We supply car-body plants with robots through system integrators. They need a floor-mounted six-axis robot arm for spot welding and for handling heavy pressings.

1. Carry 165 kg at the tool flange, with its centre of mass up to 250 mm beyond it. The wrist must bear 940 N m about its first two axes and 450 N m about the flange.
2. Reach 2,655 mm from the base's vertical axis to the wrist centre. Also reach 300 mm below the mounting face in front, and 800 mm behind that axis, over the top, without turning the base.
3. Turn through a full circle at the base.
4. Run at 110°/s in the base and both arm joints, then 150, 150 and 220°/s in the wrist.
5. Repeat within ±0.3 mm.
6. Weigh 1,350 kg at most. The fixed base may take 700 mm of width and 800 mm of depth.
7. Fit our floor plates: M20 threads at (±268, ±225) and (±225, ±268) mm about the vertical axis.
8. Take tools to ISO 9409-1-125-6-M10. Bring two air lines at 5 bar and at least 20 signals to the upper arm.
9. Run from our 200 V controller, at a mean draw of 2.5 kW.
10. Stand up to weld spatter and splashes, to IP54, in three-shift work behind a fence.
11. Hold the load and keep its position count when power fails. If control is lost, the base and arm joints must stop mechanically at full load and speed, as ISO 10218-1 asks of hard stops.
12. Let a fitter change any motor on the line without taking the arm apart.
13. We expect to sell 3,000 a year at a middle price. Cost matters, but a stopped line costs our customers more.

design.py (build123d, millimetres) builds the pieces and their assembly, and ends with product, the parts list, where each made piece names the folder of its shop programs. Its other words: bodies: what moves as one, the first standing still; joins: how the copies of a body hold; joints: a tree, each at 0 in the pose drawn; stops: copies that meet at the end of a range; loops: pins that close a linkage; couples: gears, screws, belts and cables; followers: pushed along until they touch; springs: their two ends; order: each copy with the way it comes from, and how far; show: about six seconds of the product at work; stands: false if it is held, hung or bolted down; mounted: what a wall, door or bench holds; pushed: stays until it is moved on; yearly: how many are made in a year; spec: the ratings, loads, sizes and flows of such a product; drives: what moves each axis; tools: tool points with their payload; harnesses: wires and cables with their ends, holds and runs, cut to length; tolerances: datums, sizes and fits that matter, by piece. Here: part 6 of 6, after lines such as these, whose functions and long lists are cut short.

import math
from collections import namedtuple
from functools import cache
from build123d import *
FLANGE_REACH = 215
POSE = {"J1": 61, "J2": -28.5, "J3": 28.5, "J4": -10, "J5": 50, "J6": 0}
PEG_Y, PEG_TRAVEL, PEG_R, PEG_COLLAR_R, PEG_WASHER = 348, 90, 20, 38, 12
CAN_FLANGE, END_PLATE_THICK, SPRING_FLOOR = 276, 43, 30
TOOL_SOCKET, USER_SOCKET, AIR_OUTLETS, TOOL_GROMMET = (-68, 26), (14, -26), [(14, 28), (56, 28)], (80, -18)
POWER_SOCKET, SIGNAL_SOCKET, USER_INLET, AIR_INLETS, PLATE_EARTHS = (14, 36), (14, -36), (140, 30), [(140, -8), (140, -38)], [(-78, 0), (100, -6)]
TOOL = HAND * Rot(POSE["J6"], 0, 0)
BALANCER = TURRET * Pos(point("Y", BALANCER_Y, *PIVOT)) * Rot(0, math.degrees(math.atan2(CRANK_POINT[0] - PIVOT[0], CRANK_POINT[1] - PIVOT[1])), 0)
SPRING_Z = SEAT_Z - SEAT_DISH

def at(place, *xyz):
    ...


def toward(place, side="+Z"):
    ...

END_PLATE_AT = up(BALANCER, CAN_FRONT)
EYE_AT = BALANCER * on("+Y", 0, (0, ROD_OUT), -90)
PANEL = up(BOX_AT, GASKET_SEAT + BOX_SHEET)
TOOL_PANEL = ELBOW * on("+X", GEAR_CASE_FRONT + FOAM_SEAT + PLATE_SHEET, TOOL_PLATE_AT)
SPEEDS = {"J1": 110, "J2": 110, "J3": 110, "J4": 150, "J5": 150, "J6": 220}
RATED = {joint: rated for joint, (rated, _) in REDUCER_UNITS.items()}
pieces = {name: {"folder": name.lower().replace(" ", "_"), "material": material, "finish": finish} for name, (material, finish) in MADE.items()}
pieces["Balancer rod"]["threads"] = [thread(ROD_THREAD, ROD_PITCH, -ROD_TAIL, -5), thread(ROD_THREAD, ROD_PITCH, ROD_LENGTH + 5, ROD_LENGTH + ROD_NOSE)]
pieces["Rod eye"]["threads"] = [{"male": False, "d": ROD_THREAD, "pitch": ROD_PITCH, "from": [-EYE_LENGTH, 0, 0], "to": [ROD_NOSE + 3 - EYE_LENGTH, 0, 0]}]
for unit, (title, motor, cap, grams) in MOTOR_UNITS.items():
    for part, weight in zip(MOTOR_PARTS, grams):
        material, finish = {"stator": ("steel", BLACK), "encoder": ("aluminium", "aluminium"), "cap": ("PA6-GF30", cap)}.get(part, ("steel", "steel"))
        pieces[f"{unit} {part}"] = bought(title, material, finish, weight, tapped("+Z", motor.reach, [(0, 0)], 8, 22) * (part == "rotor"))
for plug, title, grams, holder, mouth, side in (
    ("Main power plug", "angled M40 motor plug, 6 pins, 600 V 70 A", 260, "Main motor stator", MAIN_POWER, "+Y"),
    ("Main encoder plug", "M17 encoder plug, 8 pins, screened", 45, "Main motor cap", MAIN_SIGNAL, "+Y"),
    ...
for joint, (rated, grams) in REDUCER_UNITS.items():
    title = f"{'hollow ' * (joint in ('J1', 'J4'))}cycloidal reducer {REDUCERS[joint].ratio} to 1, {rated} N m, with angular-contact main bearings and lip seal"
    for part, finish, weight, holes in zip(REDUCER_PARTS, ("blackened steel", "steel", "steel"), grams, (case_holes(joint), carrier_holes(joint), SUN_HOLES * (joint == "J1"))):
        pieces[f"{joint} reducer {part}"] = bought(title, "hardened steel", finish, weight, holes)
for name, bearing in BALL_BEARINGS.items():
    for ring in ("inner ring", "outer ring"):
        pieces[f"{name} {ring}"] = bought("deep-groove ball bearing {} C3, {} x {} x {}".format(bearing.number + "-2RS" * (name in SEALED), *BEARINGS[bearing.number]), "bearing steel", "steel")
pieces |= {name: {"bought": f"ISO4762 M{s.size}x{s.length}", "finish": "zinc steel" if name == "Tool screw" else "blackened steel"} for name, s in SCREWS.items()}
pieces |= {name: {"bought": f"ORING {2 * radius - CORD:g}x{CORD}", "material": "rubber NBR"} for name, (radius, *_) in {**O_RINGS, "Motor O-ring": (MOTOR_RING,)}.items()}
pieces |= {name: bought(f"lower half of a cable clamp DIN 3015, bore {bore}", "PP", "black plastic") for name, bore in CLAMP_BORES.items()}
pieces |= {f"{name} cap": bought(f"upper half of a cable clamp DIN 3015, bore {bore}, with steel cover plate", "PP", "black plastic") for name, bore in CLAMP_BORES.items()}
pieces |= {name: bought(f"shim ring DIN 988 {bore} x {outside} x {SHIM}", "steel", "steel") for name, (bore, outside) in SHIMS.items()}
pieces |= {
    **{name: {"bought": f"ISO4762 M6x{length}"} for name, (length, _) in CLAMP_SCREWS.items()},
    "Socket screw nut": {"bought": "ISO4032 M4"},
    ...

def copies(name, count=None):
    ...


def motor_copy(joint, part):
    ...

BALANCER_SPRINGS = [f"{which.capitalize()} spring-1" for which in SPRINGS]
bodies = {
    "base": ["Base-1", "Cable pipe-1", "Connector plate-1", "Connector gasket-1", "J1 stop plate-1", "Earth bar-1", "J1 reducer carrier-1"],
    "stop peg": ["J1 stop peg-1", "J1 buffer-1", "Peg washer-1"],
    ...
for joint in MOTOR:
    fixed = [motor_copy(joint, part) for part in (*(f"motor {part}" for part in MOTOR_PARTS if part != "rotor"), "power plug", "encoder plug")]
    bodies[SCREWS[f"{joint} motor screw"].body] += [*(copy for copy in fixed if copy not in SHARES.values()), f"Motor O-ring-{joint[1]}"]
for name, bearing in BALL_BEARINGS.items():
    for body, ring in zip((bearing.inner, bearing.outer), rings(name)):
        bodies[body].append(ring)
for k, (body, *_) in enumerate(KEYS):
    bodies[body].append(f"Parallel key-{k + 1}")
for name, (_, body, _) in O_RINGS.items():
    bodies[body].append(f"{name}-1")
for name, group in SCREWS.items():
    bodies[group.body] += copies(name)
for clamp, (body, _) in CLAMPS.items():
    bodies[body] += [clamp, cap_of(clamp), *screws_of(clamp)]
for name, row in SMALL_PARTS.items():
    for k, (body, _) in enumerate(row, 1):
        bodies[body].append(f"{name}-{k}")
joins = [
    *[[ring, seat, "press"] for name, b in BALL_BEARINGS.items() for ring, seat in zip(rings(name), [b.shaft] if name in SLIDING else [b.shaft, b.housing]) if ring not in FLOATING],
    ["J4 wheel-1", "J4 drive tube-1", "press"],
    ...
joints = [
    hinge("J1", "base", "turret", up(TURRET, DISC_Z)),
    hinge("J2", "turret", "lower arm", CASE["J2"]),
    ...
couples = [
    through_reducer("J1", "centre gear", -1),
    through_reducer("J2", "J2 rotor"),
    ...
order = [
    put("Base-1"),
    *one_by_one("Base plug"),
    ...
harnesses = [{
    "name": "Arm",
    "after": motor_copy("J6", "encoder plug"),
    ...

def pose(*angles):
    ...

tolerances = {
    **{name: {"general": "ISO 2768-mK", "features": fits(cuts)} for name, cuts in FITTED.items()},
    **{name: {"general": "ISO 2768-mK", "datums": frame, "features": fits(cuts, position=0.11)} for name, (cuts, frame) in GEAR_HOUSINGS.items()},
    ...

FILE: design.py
product = {
    "name": "Six-axis industrial robot arm, 165 kg payload",
    "yearly": 3000,
    "pieces": pieces,
    "bodies": bodies,
    "joins": joins,
    "joints": joints,
    "loops": [{"between": ["balancer rod", "lower arm"], "at": at(EYE_AT), "axis": toward(EYE_AT)}],
    "couples": couples,
    "followers": [{"joint": "J1 stop", "between": ["J1 buffer-1", "J1 dog-1"], "pushed": True}],
    "stops": [{"joint": "J1 stop", "at": side * PEG_TRAVEL, "between": ["J1 stop peg-1", "J1 stop plate-1"]} for side in (-1, 1)],
    "springs": [{"copy": copy, "from": ["balancer", at(END_PLATE_AT, 0, 0, SPRING_FLOOR)], "to": ["balancer rod", at(BALANCER, 0, 0, SPRING_Z)]} for copy in BALANCER_SPRINGS],
    "drives": [{"joint": j, "by": [motor_copy(j, "motor stator"), motor_copy(j, "motor rotor")], "rated": rated, "peak": 2.5 * rated, "speed": SPEEDS[j], "brake": True,
                **({"with": {"J5": "J4", "J6": "J5"}[j]} if j in ("J5", "J6") else {})} for j, rated in RATED.items()],
    "tools": [{"on": "Tool flange-1", "at": at(TOOL, FLANGE_REACH, 0, 0), "payload_kg": 165}],
    "harnesses": harnesses,
    "order": order,
    "tolerances": tolerances,
    "show": [
        {"move": pose(20, 25, 10, 0, 55, 0), "seconds": 1.2},
        {"move": pose(20, 42, 12, 0, 36, 90), "seconds": 0.7},
        {"move": pose(0, -5, -15, 0, 100, 90), "seconds": 0.9},
        {"move": pose(-125, 15, 0, 180, -60, -180), "seconds": 1.8},
        {"move": pose(-125, 40, 8, 180, -42, -270), "seconds": 0.8},
        {"move": pose(*POSE.values()), "seconds": 2},
    ],
    "stands": False,
    "mounted": ["Base-1", *copies("Anchor screw")],
    # The connector plate and all that stands in it are gasketed; what drips down the cable pipe falls to the floor, clear of any contact.
    "spec": {"grams": 1210000, "watts": 2500, "volts": 200, "ip": 54, "mates": [["Tool flange-1", "PCD 125"]],
             "flows": [{"of": "air", "bar": 5, "in": at(PANEL, *inlet, 4), "out": at(TOOL_PANEL, *outlet, 4), "bore": 5} for inlet, outlet in zip(AIR_INLETS, AIR_OUTLETS)]},
}
